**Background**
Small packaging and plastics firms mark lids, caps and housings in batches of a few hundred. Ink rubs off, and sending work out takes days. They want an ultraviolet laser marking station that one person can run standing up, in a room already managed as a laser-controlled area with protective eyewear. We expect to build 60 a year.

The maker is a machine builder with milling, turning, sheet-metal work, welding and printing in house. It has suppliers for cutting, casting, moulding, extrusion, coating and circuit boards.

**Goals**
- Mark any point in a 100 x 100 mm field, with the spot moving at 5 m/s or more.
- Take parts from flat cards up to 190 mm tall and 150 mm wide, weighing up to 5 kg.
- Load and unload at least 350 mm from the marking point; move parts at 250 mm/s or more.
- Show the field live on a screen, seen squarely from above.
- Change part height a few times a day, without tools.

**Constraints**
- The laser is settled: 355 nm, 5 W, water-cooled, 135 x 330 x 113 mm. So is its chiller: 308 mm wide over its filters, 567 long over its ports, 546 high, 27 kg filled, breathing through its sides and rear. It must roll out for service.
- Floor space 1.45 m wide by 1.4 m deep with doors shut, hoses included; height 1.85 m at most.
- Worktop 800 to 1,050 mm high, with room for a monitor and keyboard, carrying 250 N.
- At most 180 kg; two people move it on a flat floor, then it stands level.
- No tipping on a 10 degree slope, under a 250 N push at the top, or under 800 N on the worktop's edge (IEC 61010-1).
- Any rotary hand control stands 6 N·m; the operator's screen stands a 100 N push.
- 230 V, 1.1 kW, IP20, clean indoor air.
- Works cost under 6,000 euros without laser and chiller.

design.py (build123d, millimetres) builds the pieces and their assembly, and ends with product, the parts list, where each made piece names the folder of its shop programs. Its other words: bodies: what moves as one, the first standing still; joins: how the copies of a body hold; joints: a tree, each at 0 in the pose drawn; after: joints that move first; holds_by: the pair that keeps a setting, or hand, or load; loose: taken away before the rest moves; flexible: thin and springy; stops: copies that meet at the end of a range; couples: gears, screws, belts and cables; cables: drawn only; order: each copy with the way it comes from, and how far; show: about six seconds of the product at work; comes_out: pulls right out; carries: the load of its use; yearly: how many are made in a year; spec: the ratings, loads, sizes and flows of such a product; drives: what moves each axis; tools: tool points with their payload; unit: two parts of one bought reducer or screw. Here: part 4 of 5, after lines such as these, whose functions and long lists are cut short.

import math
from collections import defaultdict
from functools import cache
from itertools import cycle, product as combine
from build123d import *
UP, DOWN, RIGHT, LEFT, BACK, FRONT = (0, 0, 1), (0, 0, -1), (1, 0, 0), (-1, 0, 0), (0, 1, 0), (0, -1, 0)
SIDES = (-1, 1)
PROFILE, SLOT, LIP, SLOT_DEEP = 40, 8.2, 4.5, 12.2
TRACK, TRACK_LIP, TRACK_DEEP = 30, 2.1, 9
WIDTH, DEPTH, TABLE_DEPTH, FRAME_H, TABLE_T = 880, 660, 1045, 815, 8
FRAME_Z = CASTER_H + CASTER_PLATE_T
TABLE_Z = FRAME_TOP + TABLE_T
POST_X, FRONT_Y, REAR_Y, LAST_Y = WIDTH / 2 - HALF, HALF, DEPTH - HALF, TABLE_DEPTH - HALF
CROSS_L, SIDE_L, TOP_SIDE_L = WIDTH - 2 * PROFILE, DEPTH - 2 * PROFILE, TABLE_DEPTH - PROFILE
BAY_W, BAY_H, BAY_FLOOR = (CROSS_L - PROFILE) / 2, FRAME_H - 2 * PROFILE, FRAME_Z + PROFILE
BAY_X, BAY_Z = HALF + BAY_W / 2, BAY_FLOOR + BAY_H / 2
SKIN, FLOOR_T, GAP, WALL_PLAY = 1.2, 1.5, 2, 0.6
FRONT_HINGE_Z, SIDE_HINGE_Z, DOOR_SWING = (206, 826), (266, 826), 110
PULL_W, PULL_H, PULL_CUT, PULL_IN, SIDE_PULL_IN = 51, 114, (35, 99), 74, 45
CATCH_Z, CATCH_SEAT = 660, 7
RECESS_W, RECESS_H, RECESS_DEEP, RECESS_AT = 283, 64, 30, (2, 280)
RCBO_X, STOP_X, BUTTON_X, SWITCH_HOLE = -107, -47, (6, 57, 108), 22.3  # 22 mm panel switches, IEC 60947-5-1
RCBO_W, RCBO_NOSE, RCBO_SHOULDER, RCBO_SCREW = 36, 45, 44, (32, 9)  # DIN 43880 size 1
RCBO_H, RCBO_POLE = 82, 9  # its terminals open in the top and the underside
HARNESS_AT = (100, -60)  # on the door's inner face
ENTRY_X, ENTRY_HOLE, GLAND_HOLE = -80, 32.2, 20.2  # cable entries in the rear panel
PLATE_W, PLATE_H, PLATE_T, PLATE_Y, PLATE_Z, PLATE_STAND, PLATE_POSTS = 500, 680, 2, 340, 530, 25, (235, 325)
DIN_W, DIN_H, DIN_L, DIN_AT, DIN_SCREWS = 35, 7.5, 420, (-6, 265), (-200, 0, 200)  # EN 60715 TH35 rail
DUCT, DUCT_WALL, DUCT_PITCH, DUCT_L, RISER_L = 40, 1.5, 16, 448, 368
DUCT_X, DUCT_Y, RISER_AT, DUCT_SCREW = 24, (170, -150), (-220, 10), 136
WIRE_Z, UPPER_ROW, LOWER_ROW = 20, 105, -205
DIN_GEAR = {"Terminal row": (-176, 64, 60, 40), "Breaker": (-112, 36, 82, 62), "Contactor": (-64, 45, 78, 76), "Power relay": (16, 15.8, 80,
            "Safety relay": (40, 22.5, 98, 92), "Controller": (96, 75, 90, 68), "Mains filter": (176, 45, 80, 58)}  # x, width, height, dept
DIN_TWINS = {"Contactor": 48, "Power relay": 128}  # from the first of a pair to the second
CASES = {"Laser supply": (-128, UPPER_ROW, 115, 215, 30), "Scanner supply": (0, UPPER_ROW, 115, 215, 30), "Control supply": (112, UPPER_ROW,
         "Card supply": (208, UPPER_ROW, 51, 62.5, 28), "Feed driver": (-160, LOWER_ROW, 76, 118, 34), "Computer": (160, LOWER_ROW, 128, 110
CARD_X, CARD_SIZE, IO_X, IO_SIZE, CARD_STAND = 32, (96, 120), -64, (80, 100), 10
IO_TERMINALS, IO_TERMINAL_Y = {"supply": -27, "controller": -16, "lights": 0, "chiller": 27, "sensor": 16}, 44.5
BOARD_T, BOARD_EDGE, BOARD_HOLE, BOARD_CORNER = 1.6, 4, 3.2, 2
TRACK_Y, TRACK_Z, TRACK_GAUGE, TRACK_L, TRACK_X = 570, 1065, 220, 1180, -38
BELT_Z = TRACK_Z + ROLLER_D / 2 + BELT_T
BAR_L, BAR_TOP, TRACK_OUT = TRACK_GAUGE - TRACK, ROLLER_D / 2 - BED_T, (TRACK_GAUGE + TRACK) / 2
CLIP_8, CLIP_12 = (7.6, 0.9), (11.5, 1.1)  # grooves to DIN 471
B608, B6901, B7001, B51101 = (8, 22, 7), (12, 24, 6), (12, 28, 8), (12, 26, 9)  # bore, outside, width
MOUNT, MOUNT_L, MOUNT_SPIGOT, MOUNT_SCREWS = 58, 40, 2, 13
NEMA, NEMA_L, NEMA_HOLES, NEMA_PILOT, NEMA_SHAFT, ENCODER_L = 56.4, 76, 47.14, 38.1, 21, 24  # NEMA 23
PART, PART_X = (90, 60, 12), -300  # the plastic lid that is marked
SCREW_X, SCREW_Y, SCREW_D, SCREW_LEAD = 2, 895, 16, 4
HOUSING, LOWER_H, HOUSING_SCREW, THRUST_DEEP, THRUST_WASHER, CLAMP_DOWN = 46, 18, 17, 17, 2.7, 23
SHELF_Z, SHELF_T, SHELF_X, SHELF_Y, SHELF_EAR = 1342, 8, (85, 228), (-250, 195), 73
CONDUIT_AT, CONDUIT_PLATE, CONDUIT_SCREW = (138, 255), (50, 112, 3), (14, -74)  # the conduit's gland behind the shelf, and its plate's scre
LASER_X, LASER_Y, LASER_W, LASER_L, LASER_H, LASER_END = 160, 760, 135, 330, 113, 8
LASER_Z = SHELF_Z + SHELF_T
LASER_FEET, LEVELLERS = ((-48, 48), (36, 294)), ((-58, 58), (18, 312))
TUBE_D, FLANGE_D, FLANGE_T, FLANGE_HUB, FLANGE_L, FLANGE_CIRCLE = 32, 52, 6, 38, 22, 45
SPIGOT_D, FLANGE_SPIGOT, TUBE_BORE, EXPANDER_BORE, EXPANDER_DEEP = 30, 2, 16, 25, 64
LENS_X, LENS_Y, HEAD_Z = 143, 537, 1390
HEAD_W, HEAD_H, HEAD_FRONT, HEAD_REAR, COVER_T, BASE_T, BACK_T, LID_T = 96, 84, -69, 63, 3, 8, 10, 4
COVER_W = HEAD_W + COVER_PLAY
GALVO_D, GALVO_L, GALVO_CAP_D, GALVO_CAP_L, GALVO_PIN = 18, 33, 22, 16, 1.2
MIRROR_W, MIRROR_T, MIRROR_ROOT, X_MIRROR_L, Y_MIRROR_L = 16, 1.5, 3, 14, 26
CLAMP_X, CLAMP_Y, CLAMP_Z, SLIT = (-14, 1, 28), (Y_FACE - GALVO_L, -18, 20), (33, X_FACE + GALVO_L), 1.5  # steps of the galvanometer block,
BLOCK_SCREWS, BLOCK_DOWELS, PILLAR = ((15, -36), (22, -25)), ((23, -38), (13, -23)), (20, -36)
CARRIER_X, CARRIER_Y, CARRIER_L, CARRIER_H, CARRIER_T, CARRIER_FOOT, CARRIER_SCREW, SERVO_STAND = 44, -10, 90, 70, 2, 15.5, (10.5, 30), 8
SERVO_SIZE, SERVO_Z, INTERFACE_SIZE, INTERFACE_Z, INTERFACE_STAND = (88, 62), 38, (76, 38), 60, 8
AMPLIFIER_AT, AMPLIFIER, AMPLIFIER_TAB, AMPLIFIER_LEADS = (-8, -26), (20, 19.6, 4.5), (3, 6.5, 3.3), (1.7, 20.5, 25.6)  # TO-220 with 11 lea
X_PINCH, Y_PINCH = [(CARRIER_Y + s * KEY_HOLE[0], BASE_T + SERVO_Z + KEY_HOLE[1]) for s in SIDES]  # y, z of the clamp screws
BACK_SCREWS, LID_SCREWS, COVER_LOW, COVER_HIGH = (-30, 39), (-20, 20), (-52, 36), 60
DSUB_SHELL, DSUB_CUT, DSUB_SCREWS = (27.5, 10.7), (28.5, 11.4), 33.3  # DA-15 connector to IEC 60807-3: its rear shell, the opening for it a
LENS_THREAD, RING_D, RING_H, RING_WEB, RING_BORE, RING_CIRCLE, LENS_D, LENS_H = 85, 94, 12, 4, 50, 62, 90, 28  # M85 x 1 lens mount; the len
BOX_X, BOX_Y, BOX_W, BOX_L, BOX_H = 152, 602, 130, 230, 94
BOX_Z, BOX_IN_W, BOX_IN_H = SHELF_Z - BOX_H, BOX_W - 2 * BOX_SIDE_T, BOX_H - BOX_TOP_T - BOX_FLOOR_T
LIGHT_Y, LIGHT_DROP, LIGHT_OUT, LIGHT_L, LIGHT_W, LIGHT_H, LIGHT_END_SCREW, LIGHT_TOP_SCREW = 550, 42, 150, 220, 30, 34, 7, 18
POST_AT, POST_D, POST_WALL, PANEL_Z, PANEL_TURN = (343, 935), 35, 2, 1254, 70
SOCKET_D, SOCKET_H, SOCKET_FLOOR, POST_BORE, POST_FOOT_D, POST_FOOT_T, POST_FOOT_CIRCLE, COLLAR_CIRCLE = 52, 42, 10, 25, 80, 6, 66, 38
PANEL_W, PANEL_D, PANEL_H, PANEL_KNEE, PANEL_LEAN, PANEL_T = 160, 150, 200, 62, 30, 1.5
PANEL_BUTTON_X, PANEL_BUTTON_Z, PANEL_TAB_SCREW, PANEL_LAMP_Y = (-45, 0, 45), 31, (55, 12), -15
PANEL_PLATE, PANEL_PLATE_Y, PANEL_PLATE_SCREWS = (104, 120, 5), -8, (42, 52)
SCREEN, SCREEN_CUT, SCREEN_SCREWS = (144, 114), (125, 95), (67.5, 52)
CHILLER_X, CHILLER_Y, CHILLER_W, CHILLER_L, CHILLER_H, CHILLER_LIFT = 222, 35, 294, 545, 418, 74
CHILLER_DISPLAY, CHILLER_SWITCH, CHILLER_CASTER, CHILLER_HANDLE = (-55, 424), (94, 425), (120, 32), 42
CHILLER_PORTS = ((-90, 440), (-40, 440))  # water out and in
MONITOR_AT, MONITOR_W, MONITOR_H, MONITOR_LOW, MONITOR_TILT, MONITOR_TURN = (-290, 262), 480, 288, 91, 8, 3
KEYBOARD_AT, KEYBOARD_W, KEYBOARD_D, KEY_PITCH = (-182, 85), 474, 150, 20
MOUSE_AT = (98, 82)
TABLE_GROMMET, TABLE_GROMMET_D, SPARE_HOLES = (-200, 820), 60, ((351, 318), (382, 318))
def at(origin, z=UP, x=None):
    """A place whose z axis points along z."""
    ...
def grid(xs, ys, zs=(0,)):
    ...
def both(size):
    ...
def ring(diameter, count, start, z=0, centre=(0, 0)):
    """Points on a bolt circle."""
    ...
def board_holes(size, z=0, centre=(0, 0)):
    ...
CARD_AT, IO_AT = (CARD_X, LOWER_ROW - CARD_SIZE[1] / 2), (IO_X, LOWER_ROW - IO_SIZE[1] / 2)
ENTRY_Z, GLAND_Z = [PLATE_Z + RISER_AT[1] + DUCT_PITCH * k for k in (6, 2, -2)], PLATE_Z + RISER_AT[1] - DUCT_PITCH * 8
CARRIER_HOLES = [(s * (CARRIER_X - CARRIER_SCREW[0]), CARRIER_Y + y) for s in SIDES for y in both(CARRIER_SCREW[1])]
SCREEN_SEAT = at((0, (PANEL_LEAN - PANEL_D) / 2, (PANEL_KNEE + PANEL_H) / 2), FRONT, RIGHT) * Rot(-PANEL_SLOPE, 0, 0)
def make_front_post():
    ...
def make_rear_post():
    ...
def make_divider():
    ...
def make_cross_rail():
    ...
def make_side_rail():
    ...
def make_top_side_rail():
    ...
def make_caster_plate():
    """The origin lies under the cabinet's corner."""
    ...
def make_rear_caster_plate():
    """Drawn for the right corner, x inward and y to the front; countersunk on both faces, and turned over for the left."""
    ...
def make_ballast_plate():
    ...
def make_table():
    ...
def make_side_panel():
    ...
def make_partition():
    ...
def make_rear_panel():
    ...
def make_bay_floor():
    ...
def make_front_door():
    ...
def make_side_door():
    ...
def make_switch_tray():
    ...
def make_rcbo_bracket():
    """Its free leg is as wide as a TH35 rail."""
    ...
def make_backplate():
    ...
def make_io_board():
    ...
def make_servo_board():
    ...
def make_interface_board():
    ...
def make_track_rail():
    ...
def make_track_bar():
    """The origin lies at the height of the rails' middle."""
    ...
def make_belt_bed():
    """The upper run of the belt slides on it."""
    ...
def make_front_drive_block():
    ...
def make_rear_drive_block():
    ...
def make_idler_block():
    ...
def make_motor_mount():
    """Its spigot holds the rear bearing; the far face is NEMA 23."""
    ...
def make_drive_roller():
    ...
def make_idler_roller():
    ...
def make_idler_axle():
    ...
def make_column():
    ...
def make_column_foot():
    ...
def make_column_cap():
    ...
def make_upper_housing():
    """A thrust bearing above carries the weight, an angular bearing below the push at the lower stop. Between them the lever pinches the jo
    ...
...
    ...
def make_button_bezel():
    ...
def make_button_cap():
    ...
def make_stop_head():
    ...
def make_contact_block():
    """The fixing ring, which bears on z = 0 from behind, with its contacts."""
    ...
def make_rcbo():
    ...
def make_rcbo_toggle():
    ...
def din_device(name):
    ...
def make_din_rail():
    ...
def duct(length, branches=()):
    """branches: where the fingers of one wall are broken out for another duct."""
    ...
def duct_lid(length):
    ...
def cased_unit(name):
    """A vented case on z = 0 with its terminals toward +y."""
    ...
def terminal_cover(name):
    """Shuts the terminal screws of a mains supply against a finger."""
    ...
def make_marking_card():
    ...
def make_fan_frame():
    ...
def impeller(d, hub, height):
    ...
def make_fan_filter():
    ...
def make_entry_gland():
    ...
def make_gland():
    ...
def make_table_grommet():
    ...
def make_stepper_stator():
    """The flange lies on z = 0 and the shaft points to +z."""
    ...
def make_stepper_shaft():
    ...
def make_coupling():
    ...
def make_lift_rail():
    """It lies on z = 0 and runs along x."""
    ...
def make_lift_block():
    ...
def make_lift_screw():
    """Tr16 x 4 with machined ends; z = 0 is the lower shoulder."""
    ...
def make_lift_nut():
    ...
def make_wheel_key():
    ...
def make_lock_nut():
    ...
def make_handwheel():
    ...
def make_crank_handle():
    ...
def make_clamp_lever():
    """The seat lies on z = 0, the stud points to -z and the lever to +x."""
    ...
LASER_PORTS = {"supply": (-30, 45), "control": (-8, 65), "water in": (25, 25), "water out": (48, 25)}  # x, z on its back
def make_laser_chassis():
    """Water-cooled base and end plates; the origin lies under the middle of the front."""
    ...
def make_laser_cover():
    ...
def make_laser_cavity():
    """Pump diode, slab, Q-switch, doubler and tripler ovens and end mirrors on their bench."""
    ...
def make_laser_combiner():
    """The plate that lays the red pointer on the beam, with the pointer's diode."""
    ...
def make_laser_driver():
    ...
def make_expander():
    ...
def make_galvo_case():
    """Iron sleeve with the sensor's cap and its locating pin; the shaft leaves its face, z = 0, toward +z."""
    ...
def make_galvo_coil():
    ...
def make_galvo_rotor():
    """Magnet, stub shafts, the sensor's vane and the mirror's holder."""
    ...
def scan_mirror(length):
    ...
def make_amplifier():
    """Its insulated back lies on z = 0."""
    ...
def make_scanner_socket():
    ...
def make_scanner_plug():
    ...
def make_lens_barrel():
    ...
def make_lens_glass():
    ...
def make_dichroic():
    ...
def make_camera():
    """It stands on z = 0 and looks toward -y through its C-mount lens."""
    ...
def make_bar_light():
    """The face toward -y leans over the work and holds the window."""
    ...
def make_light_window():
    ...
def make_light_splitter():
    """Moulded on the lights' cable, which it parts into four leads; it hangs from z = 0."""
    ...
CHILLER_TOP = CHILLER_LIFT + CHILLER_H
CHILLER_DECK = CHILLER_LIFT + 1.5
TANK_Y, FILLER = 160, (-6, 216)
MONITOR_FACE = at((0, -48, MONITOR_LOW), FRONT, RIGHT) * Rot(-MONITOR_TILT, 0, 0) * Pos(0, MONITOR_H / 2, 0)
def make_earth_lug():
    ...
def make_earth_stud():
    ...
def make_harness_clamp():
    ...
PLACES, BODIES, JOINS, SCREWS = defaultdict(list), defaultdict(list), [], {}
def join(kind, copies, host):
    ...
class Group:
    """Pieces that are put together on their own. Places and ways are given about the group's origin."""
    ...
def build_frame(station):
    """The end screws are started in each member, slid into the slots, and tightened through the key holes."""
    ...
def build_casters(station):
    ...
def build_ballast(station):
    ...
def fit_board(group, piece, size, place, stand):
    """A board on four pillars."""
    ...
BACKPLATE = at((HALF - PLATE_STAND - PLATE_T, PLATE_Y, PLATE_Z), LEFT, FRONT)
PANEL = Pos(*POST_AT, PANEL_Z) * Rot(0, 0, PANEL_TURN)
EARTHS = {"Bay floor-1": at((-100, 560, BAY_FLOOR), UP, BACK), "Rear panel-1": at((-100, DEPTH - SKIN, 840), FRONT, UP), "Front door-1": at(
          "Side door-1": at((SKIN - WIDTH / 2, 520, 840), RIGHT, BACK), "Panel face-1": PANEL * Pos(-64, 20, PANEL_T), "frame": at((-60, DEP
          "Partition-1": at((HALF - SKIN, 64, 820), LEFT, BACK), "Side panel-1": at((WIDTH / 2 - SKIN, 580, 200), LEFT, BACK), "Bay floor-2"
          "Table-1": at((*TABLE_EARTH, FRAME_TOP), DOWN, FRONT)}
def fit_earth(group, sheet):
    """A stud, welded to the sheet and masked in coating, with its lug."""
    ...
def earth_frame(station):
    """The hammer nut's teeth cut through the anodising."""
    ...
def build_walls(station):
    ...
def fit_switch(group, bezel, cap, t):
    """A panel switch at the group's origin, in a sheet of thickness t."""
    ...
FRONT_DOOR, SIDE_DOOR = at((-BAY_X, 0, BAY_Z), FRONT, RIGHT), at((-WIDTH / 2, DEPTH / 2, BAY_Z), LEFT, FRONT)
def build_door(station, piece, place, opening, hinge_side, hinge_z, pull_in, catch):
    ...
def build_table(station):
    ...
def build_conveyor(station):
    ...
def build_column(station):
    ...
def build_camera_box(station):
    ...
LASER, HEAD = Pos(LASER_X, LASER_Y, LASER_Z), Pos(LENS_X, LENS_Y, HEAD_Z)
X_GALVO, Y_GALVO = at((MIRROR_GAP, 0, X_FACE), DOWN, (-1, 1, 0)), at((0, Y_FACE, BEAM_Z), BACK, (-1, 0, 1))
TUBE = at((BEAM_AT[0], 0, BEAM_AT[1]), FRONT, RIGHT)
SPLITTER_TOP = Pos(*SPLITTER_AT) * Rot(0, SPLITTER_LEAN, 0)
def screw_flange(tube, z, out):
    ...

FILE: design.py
def build_laser(station):
    laser = Group("laser", LASER, "carriage")
    laser.step([copy for piece in ("Laser chassis", "Laser cover", "Laser cavity", "Laser combiner", "Laser driver") for copy in laser.lay(piece)])
    port, tube = laser.about(TUBE), laser.aside("beam tube", TUBE)
    port.put("Beam expander", Pos(0, 0, -FLANGE_SPIGOT), travel=10)
    copy, = tube.put("Beam tube")
    for dowel_at, out in TUBE_DOWELS:
        join("press", tube.put("Dowel", at(dowel_at, out) * Pos(0, 0, -FLANGE_T), way=out, travel=10), copy)
    port.fit(tube, UP, 70)
    screw_flange(port, FLANGE_T, UP)
    station.fit(laser, UP, 20)
    base = station.about(LASER, "carriage")
    for s, x in zip(SIDES, LEVELLERS[0]):
        base.screws("Set", 6, 10, grid([x], LEVELLERS[1], [-10]), DOWN, side=(s, 0, 0))
    base.screws("Cap", 5, 16, grid(*LASER_FEET, [-SHELF_T]), DOWN)


def build_head(station):
    head = Group("scan head", HEAD, "carriage")
    head.put("Head base")
    scanners = head.aside("scanners")
    clamp, = scanners.put("Galvanometer block")
    join("press", scanners.put("Dowel", *[Pos(*p, BASE_T - 6) for p in BLOCK_DOWELS], way=DOWN, travel=10), clamp)
    for place, mirror_piece, body in ((X_GALVO, "First mirror", "first mirror"), (Y_GALVO, "Second mirror", "second mirror")):
        motor = scanners.about(place)
        unit = motor.lay("Galvanometer") + motor.lay("Galvanometer coil", Pos(0, 0, 2 - GALVO_L)) + motor.lay("Galvanometer rotor", body=body) + motor.lay(mirror_piece, body=body)
        join("clamp", motor.step(unit, DOWN, 60)[:1], clamp)
    scanners.screws("Cap", 3, 20, [(CLAMP_X[2] - 3.5, *X_PINCH)], RIGHT)
    scanners.screws("Cap", 3, 25, [(CLAMP_X[0], *Y_PINCH)], LEFT)
    scanners.put("Pillar 17", Pos(*PILLAR, CLAMP_Z[1]), travel=10)
    head.fit(scanners, UP, 20)
    head.screws("Sunk", 4, 16, [(*p, 0) for p in BLOCK_SCREWS], DOWN)
    for turn in (0, 180):
        carrier = head.aside(f"servo {turn // 180 + 1}", Pos(0, CARRIER_Y, BASE_T) * Rot(0, 0, turn) * Pos(-CARRIER_X, 0))
        sheet, = carrier.put("Board carrier")
        join("press", carrier.put("Clinch nut M3", *[Pos(CARRIER_SCREW[0], y, CARRIER_T) for y in both(CARRIER_SCREW[1])], travel=5), sheet)
        face = carrier.about(at((0, 0, SERVO_Z), RIGHT, BACK))
        join("press", face.put("Clinch standoff M3", *[Pos(*p) for p in board_holes(SERVO_SIZE)], way=DOWN, travel=8), sheet)
        chip = face.put("Amplifier", Pos(*AMPLIFIER_AT, CARRIER_T), travel=10)  # on heat paste
        face.screws("Button", 3, 6, [(*AMPLIFIER_AT, CARRIER_T + AMPLIFIER_TAB[2])])
        join("solder", chip, *face.put("Servo board", Pos(0, 0, SERVO_STAND), travel=15))
        face.screws("Button", 3, 6, board_holes(SERVO_SIZE, SERVO_STAND + BOARD_T))
        head.fit(carrier, UP, 80)
    head.screws("Sunk", 3, 12, [(*p, 0) for p in CARRIER_HOLES], DOWN)
    back = head.aside("head back", at((0, HEAD_REAR, 0), FRONT, RIGHT))
    back.put("Head back")
    socket = back.about(at((0, INTERFACE_Z, 0), DOWN, RIGHT))
    socket.put("Scanner socket", travel=10)
    socket.screws("Button", 3, 6, grid(both(DSUB_SCREWS / 2), [0], [1]))
    fit_board(back, "Interface board", INTERFACE_SIZE, Pos(0, INTERFACE_Z, BACK_T), INTERFACE_STAND)
    head.fit(back, BACK, 30)
    head.screws("Sunk", 3, 16, grid(BACK_SCREWS, [HEAD_REAR], [BASE_T / 2]), BACK)
    head.put("Head lid", Pos(0, 0, HEAD_H), travel=10)
    head.screws("Sunk", 3, 8, grid(LID_SCREWS, [HEAD_REAR - BACK_T / 2], [HEAD_H]) + [(*PILLAR, HEAD_H)])
    head.put("Head cover", way=FRONT, travel=HEAD_REAR - HEAD_FRONT + 5)
    for s in SIDES:
        head.screws("Sunk", 3, 8, [(s * COVER_W / 2, *p) for p in COVER_HOLES], (s, 0, 0))
    head.put("Lens ring", way=DOWN, travel=10)
    head.screws("Sunk", 3, 10, ring(RING_CIRCLE, 4, 0, -RING_WEB), DOWN)
    station.fit(head, FRONT, 150)
    screw_flange(station.about(LASER * TUBE, "carriage"), TUBE_L - FLANGE_T, DOWN)
    mounted = station.about(HEAD, "carriage")
    mounted.step(mounted.lay("Lens barrel", Pos(0, 0, -RING_H)) + mounted.lay("Lens glass", Pos(0, 0, -RING_H)), None, path=[[0, 0, -7], [0, -120, 0]])
    mounted.put("Light splitter", HEAD.inverse() * SPLITTER_TOP, way=BACK)
    mounted.put("Scanner plug", at((0, HEAD_REAR, INTERFACE_Z), BACK, RIGHT), way=BACK, travel=10)


def build_panel(station):
    def lock_post(socket):
        for out in (RIGHT, BACK):
            socket.screws("Set", 5, 8, [Vector(out) * (POST_D / 2 + 8) + Vector(0, 0, SOCKET_H - 10)], out)

    foot = station.about(Pos(*POST_AT, TABLE_Z))
    foot.put("Post foot", travel=10)
    foot.screws("Button", 6, 12, ring(POST_FOOT_CIRCLE, 3, 90, POST_FOOT_T))
    foot.put("Panel post", Pos(0, 0, POST_FOOT_T))
    lock_post(foot)
    panel = Group("operator panel", PANEL)
    face, = panel.put("Panel face")
    fit_earth(panel, face)
    panel.put("Panel plate", Pos(0, 0, PANEL_T), travel=10)
    panel.screws("Button", 4, 6, PANEL_PLATE_HOLES, DOWN)
    panel.put("Post collar", Rot(180, 0, 0), way=DOWN, travel=10)
    panel.screws("Button", 4, 12, [(x, y, PANEL_T + PANEL_PLATE[2]) for x, y, _ in COLLAR_HOLES])
    screen = panel.about(SCREEN_SEAT)
    JOINS.append([*screen.step(screen.lay("Touch panel") + screen.lay("Touch glass"), UP, 35), "glue"])
    screen.screws("Button", 3, 6, grid(*map(both, SCREEN_SCREWS), [-PANEL_T]), DOWN)
    for x, bezel, cap in zip(PANEL_BUTTON_X, ("Green bezel", "Green bezel", "Stop bezel"), ("Green cap", "Green cap", "Stop head")):
        fit_switch(panel.about(at((x, -PANEL_D / 2, PANEL_BUTTON_Z), FRONT, RIGHT)), bezel, cap, PANEL_T)
    panel.put("Signal lamp", Pos(0, PANEL_LAMP_Y, PANEL_H), travel=16)
    panel.put("Lamp nut", at((0, PANEL_LAMP_Y, PANEL_H - PANEL_T), DOWN), way=DOWN, travel=14)
    case = panel.aside("panel case")
    sheet, = case.put("Panel case")
    for z, inward in ((2 * PANEL_T, UP), (PANEL_H - 2 * PANEL_T, DOWN)):
        join("press", case.put("Clinch nut M3", *[at((x, y, z), inward) for x, y, _ in PANEL_TAB_HOLES], way=None,
                               path=[[5 * c for c in case.way(inward)], [PANEL_D * c for c in case.way(FRONT)]]), sheet)
    panel.fit(case, BACK, PANEL_D + 10)
    panel.screws("Button", 3, 6, PANEL_TAB_HOLES, DOWN)
    panel.screws("Button", 3, 6, [(x, y, PANEL_H) for x, y, _ in PANEL_TAB_HOLES])
    station.fit(panel, UP, 40)
    lock_post(station.about(PANEL * Rot(180, 0, 0)))


CHILLER = Pos(CHILLER_X, CHILLER_Y, BAY_FLOOR)
MONITOR = Pos(*MONITOR_AT, TABLE_Z) * Rot(0, 0, MONITOR_TURN)


def set_down_units(station):
    chiller = station.about(CHILLER)
    on_front = lambda x, z: at((x, 0, z), FRONT, RIGHT)
    forks = [Pos(x, y) for x in both(CHILLER_CASTER[0]) for y in (CHILLER_CASTER[1], CHILLER_L - CHILLER_CASTER[1])]
    wheels = chiller.lay("Chiller wheel", *[p * at((0, -2, 25), RIGHT) for p in forks])
    parts = {"Chiller case": [], "Chiller tank": [], "Chiller pipes": [], "Chiller fork": forks, "Chiller cap": [Pos(*FILLER, CHILLER_TOP)],
             "Chiller handle": [Pos(0, y, CHILLER_TOP) for y in (CHILLER_HANDLE, CHILLER_L - CHILLER_HANDLE)],
             "Chiller display": [on_front(*CHILLER_DISPLAY)], "Chiller keys": [on_front(*CHILLER_DISPLAY)], "Chiller switch": [on_front(*CHILLER_SWITCH)],
             "Chiller compressor": [Pos(35, 370, CHILLER_DECK)], "Chiller pump": [Pos(CHILLER_PORTS[0][0], 360, CHILLER_DECK)],
             "Chiller condenser": [Pos(0, 475, CHILLER_DECK)], "Chiller fan": [at((0, 511, CHILLER_DECK + 160), BACK)]}
    chiller.step(wheels + [copy for piece, places in parts.items() for copy in chiller.lay(piece, *places)], BACK, DEPTH)
    join("rests", wheels, "Bay floor-2")
    monitor = station.about(MONITOR)
    join("rests", monitor.step(monitor.lay("Monitor") + monitor.lay("Monitor screen", MONITOR_FACE * Pos(0, 2)), UP, 10)[:1], "Table-1")
    join("rests", station.put("Keyboard", Pos(*KEYBOARD_AT, TABLE_Z), travel=10), "Table-1")
    join("rests", station.put("Mouse", Pos(*MOUSE_AT, TABLE_Z), travel=10), "Table-1")
    station.put("Workpiece", Pos(PART_X, LENS_Y, BELT_Z), travel=10, body="workpiece")


STATION = Group("station")
build_frame(STATION)
earth_frame(STATION)
build_walls(STATION)
build_casters(STATION)
build_ballast(STATION)
build_table(STATION)
build_door(STATION, "Front door", FRONT_DOOR, BAY_W, 1, FRONT_HINGE_Z, PULL_IN, at((-CROSS_L / 2, FRONT_Y, CATCH_Z), RIGHT, FRONT))
build_door(STATION, "Side door", SIDE_DOOR, SIDE_L, -1, SIDE_HINGE_Z, SIDE_PULL_IN, at((-POST_X, PROFILE, CATCH_Z), BACK, LEFT))
build_column(STATION)
build_camera_box(STATION)
build_laser(STATION)
build_head(STATION)
build_conveyor(STATION)
build_panel(STATION)
set_down_units(STATION)


# ---------------------------------------------------------------- cables and hoses

def cable(d, finish, *runs):
    """A cable along runs of (body, bend radius, point, point, ...); where the legs are short, the corners are as round as they allow."""
    bodies, bends, path = zip(*[(body, bend, Vector(*p)) for body, bend, *points in runs for p in points])
    legs = [b - a for a, b in zip(path, path[1:])]
    wanted = [0, *[bend * math.tan(math.radians(a.get_angle(b) / 2)) for bend, a, b in zip(bends[1:], legs, legs[1:])], 0]
    shrink = [min(1, (leg.length - 0.5) / (a + b + 1e-6)) for leg, a, b in zip(legs, wanted, wanted[1:])]
    marks = [(bodies[0], path[0], legs[0])]
    for k, (before, after) in enumerate(zip(legs, legs[1:]), 1):
        back = wanted[k] * min(shrink[k - 1], shrink[k])
        marks += [(bodies[k], path[k] - before.normalized() * back, before), (bodies[k], path[k] + after.normalized() * back, after)]
    marks.append((bodies[-1], path[-1], legs[-1]))
    marks = marks[:1] + [m for m, later in zip(marks[1:], marks[2:]) if min((m[1] - later[1]).length, (m[1] - path[0]).length) > 2] + marks[-1:]
    return {"d": d, "finish": finish, "through": [[body, [round(c, 1) for c in p], [round(c, 3) for c in way.normalized()]] for body, p, way in marks]}


def within(place, *points):
    return [tuple((place * Pos(*p)).position) for p in points]


def terminals(x, width, face, duct_y, heights):
    """The ways from a device's terminals through the slots of its duct."""
    slots = [s for s in range(-PLATE_W // DUCT_PITCH * DUCT_PITCH, PLATE_W, DUCT_PITCH) if abs(s - x) < width / 2 - 3]
    return iter([((s, face, z), duct_y) for z in heights for s in slots])


def rail_terminals(name, heights=(12, 18, 24, 30), second=False):
    x, w, h, _ = DIN_GEAR[name]
    return terminals(x + (DIN_TWINS[name] if second else 0), w, DIN_AT[1] - h / 2, DUCT_Y[0], heights)


FREE = {name: rail_terminals(name) for name in DIN_GEAR}
FREE |= {"Second contactor": rail_terminals("Contactor", second=True), "Scanner relay": rail_terminals("Power relay"), "Laser relay": rail_terminals("Power relay", range(11, 36, 4), True)}
FREE |= {name: terminals(x, w, top, DUCT_Y[top == LOWER_ROW], (WIRE_Z, WIRE_Z - 7)) for name, (x, top, w, *_) in CASES.items()}
FREE["Marking card"] = terminals(CARD_X, CARD_SIZE[0] - 10, LOWER_ROW, DUCT_Y[1], (WIRE_Z, WIRE_Z - 6))
FREE["Board"] = (((IO_X + x, IO_AT[1] + IO_TERMINAL_Y + 3, CARD_STAND + 5), DUCT_Y[1]) for x in IO_TERMINALS.values())
LANES = cycle((-6, -2, 2, 6))


def lead(name, thick=False):
    """From the device's next free terminal to a lane of its duct; a thick cable takes the far side, for its bend."""
    (x, face, z), duct_y = next(FREE[name])
    slot, lane = DUCT_PITCH * round(x / DUCT_PITCH), next(LANES)
    return [(x, face, z), *[(x, face + 9, z), (slot, face + 25, z)] * (slot != x), (slot, duct_y + (math.copysign(DUCT / 4, duct_y - face) if thick else lane), z)]


def wire(a, b, finish, d=3):
    start, end = lead(a), lead(b)[::-1]
    (x, y, z), (x2, y2, z2), riser = start[-1], end[0], RISER_AT[0] + next(LANES)
    if abs(y - y2) > DUCT:
        path = [*start, (riser, y, z), (riser, y2, z2), *end]
    else:
        path = [*start, (x2, y, z2), end[1]] if x != x2 else [start[0], end[1]]
    return cable(d, finish, ("frame", 3.5 * d, *within(BACKPLATE, *path)))


def to_rear(name, d, exit_z, dx=0, dz=0):
    """The run from a device through duct and riser to the outside of an entry in the rear panel."""
    start = lead(name, thick=d > 6)
    (_, y, z), riser, level = start[-1], RISER_AT[0] + 4 + next(LANES), exit_z - PLATE_Z
    inside = within(BACKPLATE, *start, (riser, y, z), (riser, level, WIRE_Z + dx / 2), (RISER_AT[0] - DUCT, level, WIRE_Z + dx / 2))
    return "frame", 3.5 * d, *inside, (ENTRY_X + dx, DEPTH - 22, exit_z + dz), (ENTRY_X + dx, DEPTH + 20, exit_z + dz)


def down_the_riser(name):
    start = lead(name)
    return within(BACKPLATE, *start, (RISER_AT[0], *start[-1][1:]), (RISER_AT[0], -PLATE_H / 2, WIRE_Z))


def outside(name, d, finish, exit_z, dx, dz, bend, *points):
    return cable(d, finish, to_rear(name, d, exit_z, dx, dz)[:-1], ("frame", bend, (ENTRY_X + dx, DEPTH + 20 + bend, exit_z + dz), *points))


def to_door(name, k, finish, d, *end):
    """From a device along the upper duct, down and up again beside the hinges, to the end points on the door."""
    first, corner = within(BACKPLATE, *lead(name))
    y, low, rise = 76 - 5 * k, PLATE_Z - 160, (HARNESS_AT[0] - BAY_X, 42 - 6 * k)
    return cable(d, finish, ("frame", 3.5 * d, first, corner, (corner[0], y, corner[2])), ("frame", 35, (-36, y, low)), ("front door", 35, (*rise, low)), ("front door", 3.5 * d, (*rise, end[0][2]), *end))


def door_switch(x, depth):
    """The last points of a lead to a terminal behind the switch tray."""
    switch, row = RECESS_AT[0] + x - BAY_X, BAY_Z + RECESS_AT[1]
    return (switch, depth + 30, row - 70), (switch, depth + 30, row + 13), (switch, depth, row + 13)


def main_switch(side):
    """The last points of a lead to the main switch: the supply rises behind the bracket and enters the top, the load leaves the underside."""
    (x, behind, low), *_ = door_switch(RCBO_X - RCBO_POLE, SWITCH_BACK)
    face = BAY_Z + RECESS_AT[1] + side * RCBO_H / 2
    turn = face + side * 22
    return *[(x, behind, low), (x, behind, turn)] * (side > 0), (x, SWITCH_TERMINAL, turn), (x, SWITCH_TERMINAL, face)


def to_lug(name, straight=45):
    """The last points of an earth wire."""
    z = {"frame": 5.5, "Table-1": 3}.get(name, 3.3)
    return within(EARTHS[name], (0, -straight, z), (0, -18, z))


def earth_wire(k, *runs):
    """From the upper side of the earth terminals."""
    x, z = DIN_GEAR["Terminal row"][0] + DUCT_PITCH * (k // 3 - 1), 12 + 6 * (k % 3)
    return cable(3, EARTH, ("frame", 10, *within(BACKPLATE, (x, DIN_AT[1] + 30, z), (x, DIN_AT[1] + 62, z))), *runs)


def laser_port(name, back):
    x, z = LASER_PORTS[name]
    return LASER_X + x, LASER_Y + LASER_L + 16 + back, LASER_Z + z


BLACK, GREY, BROWN, BLUE, EARTH, HOSE = "black rubber", "grey plastic", "#6b4226 plastic", "#2050b0 plastic", "#8fb324 plastic", "#b9c4c8 plastic"
PAIR, SERVO_FACE = (("red plastic", -2), ("black plastic", 2)), CARRIER_X - SERVO_STAND - BOARD_T
UMBILICAL_Z, DESK_Z, TRACK_ENTRY_Z = ENTRY_Z
SWITCH_BACK, SWITCH_TERMINAL, DESK = RECESS_DEEP + SKIN + 43, RECESS_DEEP + SKIN + RCBO_SHOULDER / 2, TABLE_Z + 4
CONDUIT_END = (SCREW_X + CONDUIT_AT[0], SCREW_Y + CONDUIT_AT[1])
CONDUIT = ("frame", 120, (ENTRY_X, DEPTH + 150, UMBILICAL_Z), (-20, 900, 330), (*CONDUIT_END, 330))
CONDUIT_LANES = ring(13, 6, 30)


def in_conduit(name, k, d, rise, *rest):
    """Uncut from the cabinet to the gland behind the shelf, up out of it to that height, and on to its own plug."""
    dx, dy, _ = CONDUIT_LANES[k]
    x, y = CONDUIT_END[0] + dx, CONDUIT_END[1] + dy
    return cable(d, BLACK, to_rear(name, d, UMBILICAL_Z, dx, dy), CONDUIT, ("carriage", 5 * d, (x, y, SHELF_Z - 60), (x, y, rise), *rest))


def to_laser(name, k, d, port):
    return in_conduit(name, k, d, laser_port(port, 0)[2], laser_port(port, 0))


def to_scanner(name, k, d, dx):
    """Over the laser's back to the head's plug."""
    x, z = LENS_X + dx, HEAD_Z + INTERFACE_Z
    return in_conduit(name, k, d, 1475, (190 + dx, 1040, 1470), (160 + dx, 860, 1480), (x, 750, 1476), (x, 690, z), (x, LENS_Y + HEAD_REAR + 42, z))


def under_shelf(name, k, d, x, *rest):
    """Down beside the conduit's plate and forward between the gussets' tips and the laser's screws."""
    return in_conduit(name, k, d, 1385, (x, CONDUIT_END[1], 1385), (x, CONDUIT_END[1], 1315), (LENS_X + 4 * k, 1040, 1315), (LENS_X + 4 * k, 830, 1315), *rest)


def hose(port, name, dx):
    x, y, z = CHILLER_X + port[0], CHILLER_Y + CHILLER_L + 22, BAY_FLOOR + port[1]
    return cable(12, HOSE, ("frame", 120, (x, y, z), (x, y + 160, z), (x, 900, 300), (100 + dx, 1230, 300)), ("carriage", 90, laser_port(name, 110), laser_port(name, 0)))


def to_desk(name, k, d, *rest):
    x, y = TABLE_GROMMET[0] - 16 + 8 * k, TABLE_GROMMET[1]
    return outside(name, d, BLACK, DESK_Z, -7 + 4 * k, 5 - 10 * (k % 2), 40, (x, y, FRAME_Z + 640), (x, y, DESK + 45), (x + 70, y - 60, DESK), *rest)


def to_panel(name, d, finish, *end):
    """In a loop behind the cabinet and up through the post."""
    return outside(name, d, finish, TRACK_ENTRY_Z, 6, 4, 70, (200, 760, 160), (420, 850, 120), (500, 900, 195), (456, 900, 522), (435, 900, 678), (425, 935, 850), (*POST_AT, 850), *end)


def on_splitter(x, rise):
    return within(SPLITTER_TOP, (x, 0, rise), (x, 0, 0))


def light_lead(turn, dx):
    """From the splitter over the frame to a bar light."""
    x, y, z = within(Pos(BOX_X, LIGHT_Y, BOX_Z - LIGHT_DROP) * Rot(0, 0, turn), (-80, LIGHT_OUT, 0))[0]
    side = BOX_X + math.copysign(135, x - BOX_X)
    around = [(side, 735, z + 29), (side, (y + 735) / 2, z + 36)] * bool(turn)
    return cable(3, BLACK, ("carriage", 30, *on_splitter(dx, 105)[::-1], *around, (x, y, z + 24), (x, y, z)))


def in_head(finish, d, *points):
    return cable(d, finish, ("carriage", 3 * d, *within(HEAD, *points)))


def on_servo(side, socket):
    """The last points of a lead to a socket of the right or the left servo board."""
    y, z = CARRIER_Y - side * socket[0], BASE_T + SERVO_Z + socket[1]
    return (side * (SERVO_FACE - 15), y, z), (side * SERVO_FACE, y, z)


def in_panel(*points):
    """Both leads of a button or lamp."""
    return [cable(2, core, ("frame", 12, *within(PANEL * Pos(3.5 * dx, 0), *points))) for core, dx in PAIR]


def monitor_lead(x, drop):
    """The last points of a lead that rises behind the monitor to its socket."""
    socket, = within(MONITOR * MONITOR_FACE, (x, -85, -36))
    return (socket[0], socket[1] + 35, DESK + drop), (socket[0], socket[1] + 35, socket[2]), socket


MOTOR_BACK = TRACK_Y + TRACK_OUT + MOUNT_L + NEMA_L + ENCODER_L
CHILLER_INLET = (CHILLER_X + 95, CHILLER_Y + CHILLER_L + 6, BAY_FLOOR + 437)


if __name__ == "__main__":
    assembly = Compound(children=[
        *[place * piece for piece in [make_cross_rail()] for place in PLACES["Cross rail"]],  # Cross rail
        *[place * piece for piece in [button_screw(8, 20)] for place in PLACES["Button screw M8x20"]],  # Button screw M8x20
        *[place * piece for piece in [make_side_rail()] for place in PLACES["Side rail"]],  # Side rail
        *[place * piece for piece in [make_divider()] for place in PLACES["Divider"]],  # Divider
        *[place * piece for piece in [make_rear_post()] for place in PLACES["Rear post"]],  # Rear post
        *[place * piece for piece in [make_top_side_rail()] for place in PLACES["Top side rail"]],  # Top side rail
        *[place * piece for piece in [hammer_nut(6)] for place in PLACES["Slot nut 40 M6"]],  # Slot nut 40 M6
        *[place * piece for piece in [make_corner_bracket()] for place in PLACES["Corner bracket"]],  # Corner bracket
        *[place * piece for piece in [button_screw(6, 16)] for place in PLACES["Button screw M6x16"]],  # Button screw M6x16
        *[place * piece for piece in [make_front_post()] for place in PLACES["Front post"]],  # Front post
        *[place * piece for piece in [make_end_cap()] for place in PLACES["End cap"]],  # End cap
        *[place * piece for piece in [slot_strip(815)] for place in PLACES["Slot strip 815"]],  # Slot strip 815
        *[place * piece for piece in [slot_strip(775)] for place in PLACES["Slot strip 775"]],  # Slot strip 775
        *[place * piece for piece in [slot_strip(1005)] for place in PLACES["Slot strip 1005"]],  # Slot strip 1005
        *[place * piece for piece in [slot_strip(580)] for place in PLACES["Slot strip 580"]],  # Slot strip 580
        *[place * piece for piece in [slot_strip(800)] for place in PLACES["Slot strip 800"]],  # Slot strip 800
        *[place * piece for piece in [slot_strip(735)] for place in PLACES["Slot strip 735"]],  # Slot strip 735
        *[place * piece for piece in [slot_strip(378)] for place in PLACES["Slot strip 378"]],  # Slot strip 378
        *[place * piece for piece in [slot_strip(22)] for place in PLACES["Slot strip 22"]],  # Slot strip 22
        *[place * piece for piece in [slot_strip(566)] for place in PLACES["Slot strip 566"]],  # Slot strip 566
        *[place * piece for piece in [slot_strip(39)] for place in PLACES["Slot strip 39"]],  # Slot strip 39
        *[place * piece for piece in [slot_strip(122)] for place in PLACES["Slot strip 122"]],  # Slot strip 122
        *[place * piece for piece in [slot_strip(506)] for place in PLACES["Slot strip 506"]],  # Slot strip 506
        *[place * piece for piece in [hammer_nut(4)] for place in PLACES["Slot nut 40 M4"]],  # Slot nut 40 M4
        *[place * piece for piece in [sleeve(4.3, 16, 3)] for place in PLACES["Large washer"]],  # Large washer
        *[place * piece for piece in [make_earth_lug()] for place in PLACES["Earth lug"]],  # Earth lug
        *[place * piece for piece in [sleeve(4.3, 8, 0.5)] for place in PLACES["Toothed washer M4"]],  # Toothed washer M4
        *[place * piece for piece in [cap_screw(4, 14)] for place in PLACES["Cap screw M4x14"]],  # Cap screw M4x14
        *[place * piece for piece in [make_bay_floor()] for place in PLACES["Bay floor"]],  # Bay floor
        *[place * piece for piece in [make_earth_stud()] for place in PLACES["Earth stud"]],  # Earth stud
        *[place * piece for piece in [nut(4, 7, 3.2)] for place in PLACES["Nut M4"]],  # Nut M4
        *[place * piece for piece in [hammer_nut(5, sprung=True)] for place in PLACES["Slot nut 40 M5"]],  # Slot nut 40 M5
        *[place * piece for piece in [button_screw(5, 10)] for place in PLACES["Button screw M5x10"]],  # Button screw M5x10
        *[place * piece for piece in [make_side_panel()] for place in PLACES["Side panel"]],  # Side panel
        *[place * piece for piece in [make_partition()] for place in PLACES["Partition"]],  # Partition
        *[place * piece for piece in [sleeve(5, 7.1, PLATE_STAND)] for place in PLACES["Clinch standoff M5"]],  # Clinch standoff M5
        *[place * piece for piece in [make_rear_panel()] for place in PLACES["Rear panel"]],  # Rear panel
        *[place * piece for piece in [make_fan_frame()] for place in PLACES["Fan frame"]],  # Fan frame
        *[place * piece for piece in [impeller(112, 42, 18)] for place in PLACES["Fan impeller"]],  # Fan impeller
        *[place * piece for piece in [make_fan_filter()] for place in PLACES["Fan filter"]],  # Fan filter
        *[place * piece for piece in [button_screw(4, 40)] for place in PLACES["Button screw M4x40"]],  # Button screw M4x40
        *[place * piece for piece in [make_entry_gland()] for place in PLACES["Entry gland"]],  # Entry gland
        *[place * piece for piece in [nut(32, 38, 6)] for place in PLACES["Entry nut"]],  # Entry nut
        *[place * piece for piece in [make_gland()] for place in PLACES["Cable gland"]],  # Cable gland

        *[place * piece for piece in [nut(20, 24, 5)] for place in PLACES["Gland nut"]],  # Gland nut
        *[place * piece for piece in [make_backplate()] for place in PLACES["Backplate"]],  # Backplate
        *[place * piece for piece in [clinch_nut(4, 7.9, 2)] for place in PLACES["Clinch nut M4"]],  # Clinch nut M4
        *[place * piece for piece in [clinch_nut(3, 6.3, 1.5)] for place in PLACES["Clinch nut M3"]],  # Clinch nut M3
        *[place * piece for piece in [make_din_rail()] for place in PLACES["DIN rail"]],  # DIN rail
        *[place * piece for piece in [button_screw(4, 6)] for place in PLACES["Button screw M4x6"]],  # Button screw M4x6
        *[place * piece for piece in [din_device("Terminal row")] for place in PLACES["Terminal row"]],  # Terminal row
        *[place * piece for piece in [din_device("Breaker")] for place in PLACES["Breaker"]],  # Breaker
        *[place * piece for piece in [din_device("Contactor")] for place in PLACES["Contactor"]],  # Contactor
        *[place * piece for piece in [din_device("Power relay")] for place in PLACES["Power relay"]],  # Power relay
        *[place * piece for piece in [din_device("Safety relay")] for place in PLACES["Safety relay"]],  # Safety relay
        *[place * piece for piece in [din_device("Controller")] for place in PLACES["Controller"]],  # Controller
        *[place * piece for piece in [din_device("Mains filter")] for place in PLACES["Mains filter"]],  # Mains filter
        *[place * piece for piece in [duct(DUCT_L)] for place in PLACES["Duct"]],  # Duct
        *[place * piece for piece in [duct(RISER_L, tuple(y - RISER_AT[1] for y in DUCT_Y))] for place in PLACES["Riser duct"]],  # Riser duct
        *[place * piece for piece in [duct_lid(DUCT_L)] for place in PLACES["Duct lid"]],  # Duct lid
        *[place * piece for piece in [duct_lid(RISER_L)] for place in PLACES["Riser duct lid"]],  # Riser duct lid
        *[place * piece for piece in [cased_unit("Laser supply")] for place in PLACES["Laser supply"]],  # Laser supply
        *[place * piece for piece in [cased_unit("Scanner supply")] for place in PLACES["Scanner supply"]],  # Scanner supply
        *[place * piece for piece in [cased_unit("Control supply")] for place in PLACES["Control supply"]],  # Control supply
        *[place * piece for piece in [cased_unit("Card supply")] for place in PLACES["Card supply"]],  # Card supply
        *[place * piece for piece in [cased_unit("Feed driver")] for place in PLACES["Feed driver"]],  # Feed driver
        *[place * piece for piece in [cased_unit("Computer")] for place in PLACES["Computer"]],  # Computer
        *[place * piece for piece in [terminal_cover("Laser supply")] for place in PLACES["Laser supply cover"]],  # Laser supply cover
        *[place * piece for piece in [terminal_cover("Scanner supply")] for place in PLACES["Scanner supply cover"]],  # Scanner supply cover
        *[place * piece for piece in [terminal_cover("Control supply")] for place in PLACES["Control supply cover"]],  # Control supply cover
        *[place * piece for piece in [terminal_cover("Card supply")] for place in PLACES["Card supply cover"]],  # Card supply cover
        *[place * piece for piece in [pillar(CARD_STAND)] for place in PLACES["Pillar 10"]],  # Pillar 10
        *[place * piece for piece in [make_marking_card()] for place in PLACES["Marking card"]],  # Marking card
        *[place * piece for piece in [button_screw(3, 6)] for place in PLACES["Button screw M3x6"]],  # Button screw M3x6
        *[place * piece for piece in [make_io_board()] for place in PLACES["Input and light board"]],  # Input and light board
        *[place * piece for piece in [make_caster_plate()] for place in PLACES["Caster plate"]],  # Caster plate
        *[place * piece for piece in [make_rear_caster_plate()] for place in PLACES["Rear caster plate"]],  # Rear caster plate
        *[place * piece for piece in [make_caster_top()] for place in PLACES["Caster top"]],  # Caster top
        *[place * piece for piece in [make_caster_body()] for place in PLACES["Caster body"]],  # Caster body
        *[place * piece for piece in [make_caster_wheel()] for place in PLACES["Caster wheel"]],  # Caster wheel
        *[place * piece for piece in [make_caster_knob()] for place in PLACES["Caster knob"]],  # Caster knob
        *[place * piece for piece in [make_caster_pad()] for place in PLACES["Caster pad"]],  # Caster pad
        *[place * piece for piece in [sunk_screw(6, 22)] for place in PLACES["Sunk screw M6x22"]],  # Sunk screw M6x22
        *[place * piece for piece in [sunk_screw(8, 35)] for place in PLACES["Sunk screw M8x35"]],  # Sunk screw M8x35
        *[place * piece for piece in [sunk_screw(6, 25)] for place in PLACES["Sunk screw M6x25"]],  # Sunk screw M6x25
        *[place * piece for piece in [make_ballast_plate()] for place in PLACES["Ballast plate"]],  # Ballast plate
        *[place * piece for piece in [make_table()] for place in PLACES["Table"]],  # Table
        *[place * piece for piece in [sunk_screw(6, 18)] for place in PLACES["Sunk screw M6x18"]],  # Sunk screw M6x18
        *[place * piece for piece in [sunk_screw(8, 20)] for place in PLACES["Sunk screw M8x20"]],  # Sunk screw M8x20
        *[place * piece for piece in [make_table_grommet()] for place in PLACES["Table grommet"]],  # Table grommet
        *[place * piece for piece in [make_front_door()] for place in PLACES["Front door"]],  # Front door
        *[place * piece for piece in [make_switch_tray()] for place in PLACES["Switch tray"]],  # Switch tray
        *[place * piece for piece in [make_button_bezel()] for place in PLACES["Stop bezel"]],  # Stop bezel
        *[place * piece for piece in [make_stop_head()] for place in PLACES["Stop head"]],  # Stop head
        *[place * piece for piece in [make_contact_block()] for place in PLACES["Contact block"]],  # Contact block
        *[place * piece for piece in [make_button_bezel()] for place in PLACES["Latching bezel"]],  # Latching bezel
        *[place * piece for piece in [make_button_cap()] for place in PLACES["Latching cap"]],  # Latching cap
        *[place * piece for piece in [make_rcbo_bracket()] for place in PLACES["Main switch bracket"]],  # Main switch bracket
        *[place * piece for piece in [make_rcbo()] for place in PLACES["Main switch"]],  # Main switch
        *[place * piece for piece in [make_rcbo_toggle()] for place in PLACES["Main switch toggle"]],  # Main switch toggle
        *[place * piece for piece in [make_harness_clamp()] for place in PLACES["Harness clamp"]],  # Harness clamp
        *[place * piece for piece in [make_pull_cup()] for place in PLACES["Pull cup"]],  # Pull cup
        *[place * piece for piece in [make_pull_bezel()] for place in PLACES["Pull bezel"]],  # Pull bezel
        *[place * piece for piece in [clinch_nut(5, 8.7, 2)] for place in PLACES["Clinch nut M5"]],  # Clinch nut M5
        *[place * piece for piece in [make_door_leaf()] for place in PLACES["Hinge door leaf"]],  # Hinge door leaf
        *[place * piece for piece in [make_frame_leaf()] for place in PLACES["Hinge frame leaf"]],  # Hinge frame leaf
        *[place * piece for piece in [sunk_screw(5, 10)] for place in PLACES["Sunk screw M5x10"]],  # Sunk screw M5x10
        *[place * piece for piece in [make_door_catch()] for place in PLACES["Door catch"]],  # Door catch
        *[place * piece for piece in [cap_screw(5, 16)] for place in PLACES["Cap screw M5x16"]],  # Cap screw M5x16
        *[place * piece for piece in [sunk_screw(5, 16)] for place in PLACES["Sunk screw M5x16"]],  # Sunk screw M5x16
        *[place * piece for piece in [make_side_door()] for place in PLACES["Side door"]],  # Side door
        *[place * piece for piece in [make_column()] for place in PLACES["Column"]],  # Column
        *[place * piece for piece in [make_height_scale()] for place in PLACES["Height scale"]],  # Height scale
        *[place * piece for piece in [make_lift_rail()] for place in PLACES["Lift rail"]],  # Lift rail
        *[place * piece for piece in [cap_screw(3, 12)] for place in PLACES["Cap screw M3x12"]],  # Cap screw M3x12
        *[place * piece for piece in [make_lift_screw()] for place in PLACES["Lift screw"]],  # Lift screw
        *[place * piece for piece in [make_lift_nut()] for place in PLACES["Lift nut"]],  # Lift nut
        *[place * piece for piece in [make_nut_block()] for place in PLACES["Nut block"]],  # Nut block
        *[place * piece for piece in [make_upper_housing()] for place in PLACES["Upper housing"]],  # Upper housing
        *[place * piece for piece in [bearing_ring(B7001, False)] for place in PLACES["Bearing 7001 inner ring"]],  # Bearing 7001 inner ring
        *[place * piece for piece in [bearing_ring(B7001, True)] for place in PLACES["Bearing 7001 outer ring"]],  # Bearing 7001 outer ring
        *[place * piece for piece in [make_lower_housing()] for place in PLACES["Lower housing"]],  # Lower housing
        *[place * piece for piece in [bearing_ring(B6901, False)] for place in PLACES["Bearing 6901 inner ring"]],  # Bearing 6901 inner ring
        *[place * piece for piece in [bearing_ring(B6901, True)] for place in PLACES["Bearing 6901 outer ring"]],  # Bearing 6901 outer ring
        *[place * piece for piece in [sleeve(B51101[0] + 1, B51101[1], B51101[2] - THRUST_WASHER)] for place in PLACES["Thrust race"]],  # Thrust race
        *[place * piece for piece in [sleeve(B51101[0], B51101[1] - 0.2, THRUST_WASHER)] for place in PLACES["Thrust washer"]],  # Thrust washer
        *[place * piece for piece in [make_lock_nut()] for place in PLACES["Lock nut"]],  # Lock nut
        *[place * piece for piece in [make_lift_block()] for place in PLACES["Lift block"]],  # Lift block
        *[place * piece for piece in [make_column_cap()] for place in PLACES["Column cap"]],  # Column cap
        *[place * piece for piece in [sunk_screw(4, 20)] for place in PLACES["Sunk screw M4x20"]],  # Sunk screw M4x20
        *[place * piece for piece in [make_column_foot()] for place in PLACES["Column foot"]],  # Column foot
        *[place * piece for piece in [make_wheel_key()] for place in PLACES["Wheel key"]],  # Wheel key
        *[place * piece for piece in [make_handwheel()] for place in PLACES["Handwheel"]],  # Handwheel
        *[place * piece for piece in [make_crank_handle()] for place in PLACES["Crank handle"]],  # Crank handle
        *[place * piece for piece in [cap_screw(4, 12)] for place in PLACES["Cap screw M4x12"]],  # Cap screw M4x12
        *[place * piece for piece in [make_clamp_lever()] for place in PLACES["Clamp lever"]],  # Clamp lever
        *[place * piece for piece in [make_carriage_plate()] for place in PLACES["Carriage plate"]],  # Carriage plate
        *[place * piece for piece in [make_gusset()] for place in PLACES["Gusset"]],  # Gusset
        *[place * piece for piece in [cap_screw(5, 20)] for place in PLACES["Cap screw M5x20"]],  # Cap screw M5x20
        *[place * piece for piece in [cap_screw(3, 10)] for place in PLACES["Cap screw M3x10"]],  # Cap screw M3x10
        *[place * piece for piece in [cap_screw(6, 20)] for place in PLACES["Cap screw M6x20"]],  # Cap screw M6x20
        *[place * piece for piece in [sleeve(8.4, 16, 1.6)] for place in PLACES["Washer M8"]],  # Washer M8
        *[place * piece for piece in [cap_screw(8, 20)] for place in PLACES["Cap screw M8x20"]],  # Cap screw M8x20
        *[place * piece for piece in [make_laser_shelf()] for place in PLACES["Laser shelf"]],  # Laser shelf
        *[place * piece for piece in [make_conduit_plate()] for place in PLACES["Conduit plate"]],  # Conduit plate
        *[place * piece for piece in [button_screw(4, 10)] for place in PLACES["Button screw M4x10"]],  # Button screw M4x10
        *[place * piece for piece in [sunk_screw(4, 16)] for place in PLACES["Sunk screw M4x16"]],  # Sunk screw M4x16
        *[place * piece for piece in [make_box_side()] for place in PLACES["Box side"]],  # Box side
        *[place * piece for piece in [make_mirror_holder()] for place in PLACES["Mirror holder"]],  # Mirror holder
        *[place * piece for piece in [sunk_screw(3, 12)] for place in PLACES["Sunk screw M3x12"]],  # Sunk screw M3x12
        *[place * piece for piece in [make_box_front()] for place in PLACES["Box front"]],  # Box front
        *[place * piece for piece in [make_box_rear()] for place in PLACES["Box rear"]],  # Box rear
        *[place * piece for piece in [make_dichroic()] for place in PLACES["Dichroic mirror"]],  # Dichroic mirror
        *[place * piece for piece in [button_screw(3, 12)] for place in PLACES["Button screw M3x12"]],  # Button screw M3x12
        *[place * piece for piece in [make_box_floor()] for place in PLACES["Box floor"]],  # Box floor
        *[place * piece for piece in [make_camera_riser()] for place in PLACES["Camera riser"]],  # Camera riser
        *[place * piece for piece in [make_camera()] for place in PLACES["Camera"]],  # Camera
        *[place * piece for piece in [cap_screw(3, 35)] for place in PLACES["Cap screw M3x35"]],  # Cap screw M3x35
        *[place * piece for piece in [button_screw(3, 10)] for place in PLACES["Button screw M3x10"]],  # Button screw M3x10
        *[place * piece for piece in [make_box_top()] for place in PLACES["Box top"]],  # Box top
        *[place * piece for piece in [make_bar_light()] for place in PLACES["Bar light"]],  # Bar light
        *[place * piece for piece in [make_light_window()] for place in PLACES["Light window"]],  # Light window
        *[place * piece for piece in [make_light_corner()] for place in PLACES["Light corner"]],  # Light corner
        *[place * piece for piece in [button_screw(3, 8)] for place in PLACES["Button screw M3x8"]],  # Button screw M3x8
        *[place * piece for piece in [make_light_hanger()] for place in PLACES["Light hanger"]],  # Light hanger
        *[place * piece for piece in [cap_screw(4, 8)] for place in PLACES["Cap screw M4x8"]],  # Cap screw M4x8
        *[place * piece for piece in [sleeve(4.3, 9, 0.8)] for place in PLACES["Washer M4"]],  # Washer M4
        *[place * piece for piece in [sunk_screw(5, 14)] for place in PLACES["Sunk screw M5x14"]],  # Sunk screw M5x14
        *[place * piece for piece in [make_laser_chassis()] for place in PLACES["Laser chassis"]],  # Laser chassis
        *[place * piece for piece in [make_laser_cover()] for place in PLACES["Laser cover"]],  # Laser cover
        *[place * piece for piece in [make_laser_cavity()] for place in PLACES["Laser cavity"]],  # Laser cavity
        *[place * piece for piece in [make_laser_combiner()] for place in PLACES["Laser combiner"]],  # Laser combiner
        *[place * piece for piece in [make_laser_driver()] for place in PLACES["Laser driver"]],  # Laser driver
        *[place * piece for piece in [make_expander()] for place in PLACES["Beam expander"]],  # Beam expander
        *[place * piece for piece in [make_beam_tube()] for place in PLACES["Beam tube"]],  # Beam tube
        *[place * piece for piece in [set_screw(6, 10)] for place in PLACES["Set screw M6x10"]],  # Set screw M6x10
        *[place * piece for piece in [make_head_base()] for place in PLACES["Head base"]],  # Head base
        *[place * piece for piece in [make_galvo_block()] for place in PLACES["Galvanometer block"]],  # Galvanometer block
        *[place * piece for piece in [dowel(3, 12)] for place in PLACES["Dowel"]],  # Dowel
        *[place * piece for piece in [make_galvo_case()] for place in PLACES["Galvanometer"]],  # Galvanometer
        *[place * piece for piece in [make_galvo_coil()] for place in PLACES["Galvanometer coil"]],  # Galvanometer coil
        *[place * piece for piece in [make_galvo_rotor()] for place in PLACES["Galvanometer rotor"]],  # Galvanometer rotor
        *[place * piece for piece in [scan_mirror(X_MIRROR_L)] for place in PLACES["First mirror"]],  # First mirror
        *[place * piece for piece in [scan_mirror(Y_MIRROR_L)] for place in PLACES["Second mirror"]],  # Second mirror
        *[place * piece for piece in [cap_screw(3, 20)] for place in PLACES["Cap screw M3x20"]],  # Cap screw M3x20
        *[place * piece for piece in [cap_screw(3, 25)] for place in PLACES["Cap screw M3x25"]],  # Cap screw M3x25
        *[place * piece for piece in [pillar(HEAD_H - LID_T - CLAMP_Z[1])] for place in PLACES["Pillar 17"]],  # Pillar 17
        *[place * piece for piece in [make_board_carrier()] for place in PLACES["Board carrier"]],  # Board carrier
        *[place * piece for piece in [sleeve(3, 4.2, SERVO_STAND)] for place in PLACES["Clinch standoff M3"]],  # Clinch standoff M3
        *[place * piece for piece in [make_amplifier()] for place in PLACES["Amplifier"]],  # Amplifier
        *[place * piece for piece in [make_servo_board()] for place in PLACES["Servo board"]],  # Servo board
        *[place * piece for piece in [make_head_back()] for place in PLACES["Head back"]],  # Head back
        *[place * piece for piece in [make_scanner_socket()] for place in PLACES["Scanner socket"]],  # Scanner socket
        *[place * piece for piece in [pillar(INTERFACE_STAND)] for place in PLACES["Pillar 8"]],  # Pillar 8
        *[place * piece for piece in [make_interface_board()] for place in PLACES["Interface board"]],  # Interface board
        *[place * piece for piece in [sunk_screw(3, 16)] for place in PLACES["Sunk screw M3x16"]],  # Sunk screw M3x16
        *[place * piece for piece in [make_head_lid()] for place in PLACES["Head lid"]],  # Head lid
        *[place * piece for piece in [sunk_screw(3, 8)] for place in PLACES["Sunk screw M3x8"]],  # Sunk screw M3x8
        *[place * piece for piece in [make_head_cover()] for place in PLACES["Head cover"]],  # Head cover
        *[place * piece for piece in [make_lens_ring()] for place in PLACES["Lens ring"]],  # Lens ring
        *[place * piece for piece in [sunk_screw(3, 10)] for place in PLACES["Sunk screw M3x10"]],  # Sunk screw M3x10
        *[place * piece for piece in [make_lens_barrel()] for place in PLACES["Lens barrel"]],  # Lens barrel
        *[place * piece for piece in [make_lens_glass()] for place in PLACES["Lens glass"]],  # Lens glass
        *[place * piece for piece in [make_scanner_plug()] for place in PLACES["Scanner plug"]],  # Scanner plug
        *[place * piece for piece in [make_light_splitter()] for place in PLACES["Light splitter"]],  # Light splitter
        *[place * piece for piece in [make_track_bar()] for place in PLACES["Track bar"]],  # Track bar
        *[place * piece for piece in [make_track_rail()] for place in PLACES["Track rail"]],  # Track rail
        *[place * piece for piece in [cap_screw(4, 30)] for place in PLACES["Cap screw M4x30"]],  # Cap screw M4x30
        *[place * piece for piece in [make_belt_bed()] for place in PLACES["Belt bed"]],  # Belt bed
        *[place * piece for piece in [sunk_screw(4, 12)] for place in PLACES["Sunk screw M4x12"]],  # Sunk screw M4x12
        *[place * piece for piece in [make_rear_drive_block()] for place in PLACES["Rear drive block"]],  # Rear drive block
        *[place * piece for piece in [bearing_ring(B608, False)] for place in PLACES["Bearing 608 inner ring"]],  # Bearing 608 inner ring
        *[place * piece for piece in [bearing_ring(B608, True)] for place in PLACES["Bearing 608 outer ring"]],  # Bearing 608 outer ring
        *[place * piece for piece in [make_motor_mount()] for place in PLACES["Motor mount"]],  # Motor mount
        *[place * piece for piece in [cap_screw(4, 35)] for place in PLACES["Cap screw M4x35"]],  # Cap screw M4x35
        *[place * piece for piece in [make_drive_roller()] for place in PLACES["Drive roller"]],  # Drive roller
        *[place * piece for piece in [circlip(CLIP_8[0], 0.8, 1.5, 3.2)] for place in PLACES["Circlip 8"]],  # Circlip 8
        *[place * piece for piece in [make_front_drive_block()] for place in PLACES["Front drive block"]],  # Front drive block
        *[place * piece for piece in [make_coupling()] for place in PLACES["Coupling"]],  # Coupling
        *[place * piece for piece in [make_stepper_stator()] for place in PLACES["Feed motor"]],  # Feed motor
        *[place * piece for piece in [make_stepper_shaft()] for place in PLACES["Feed motor shaft"]],  # Feed motor shaft
        *[place * piece for piece in [make_idler_roller()] for place in PLACES["Idler roller"]],  # Idler roller
        *[place * piece for piece in [make_idler_axle()] for place in PLACES["Idler axle"]],  # Idler axle
        *[place * piece for piece in [circlip(CLIP_12[0], 1, 1.8, 3.3)] for place in PLACES["Circlip 12"]],  # Circlip 12
        *[place * piece for piece in [make_idler_block()] for place in PLACES["Idler block"]],  # Idler block
        *[place * piece for piece in [sleeve(5.3, 10, 0.6)] for place in PLACES["Toothed washer M5"]],  # Toothed washer M5
        *[place * piece for piece in [cap_screw(5, 30)] for place in PLACES["Cap screw M5x30"]],  # Cap screw M5x30
        *[place * piece for piece in [hammer_nut(5, TRACK)] for place in PLACES["Slot nut 30 M5"]],  # Slot nut 30 M5
        *[place * piece for piece in [button_screw(5, 12)] for place in PLACES["Button screw M5x12"]],  # Button screw M5x12
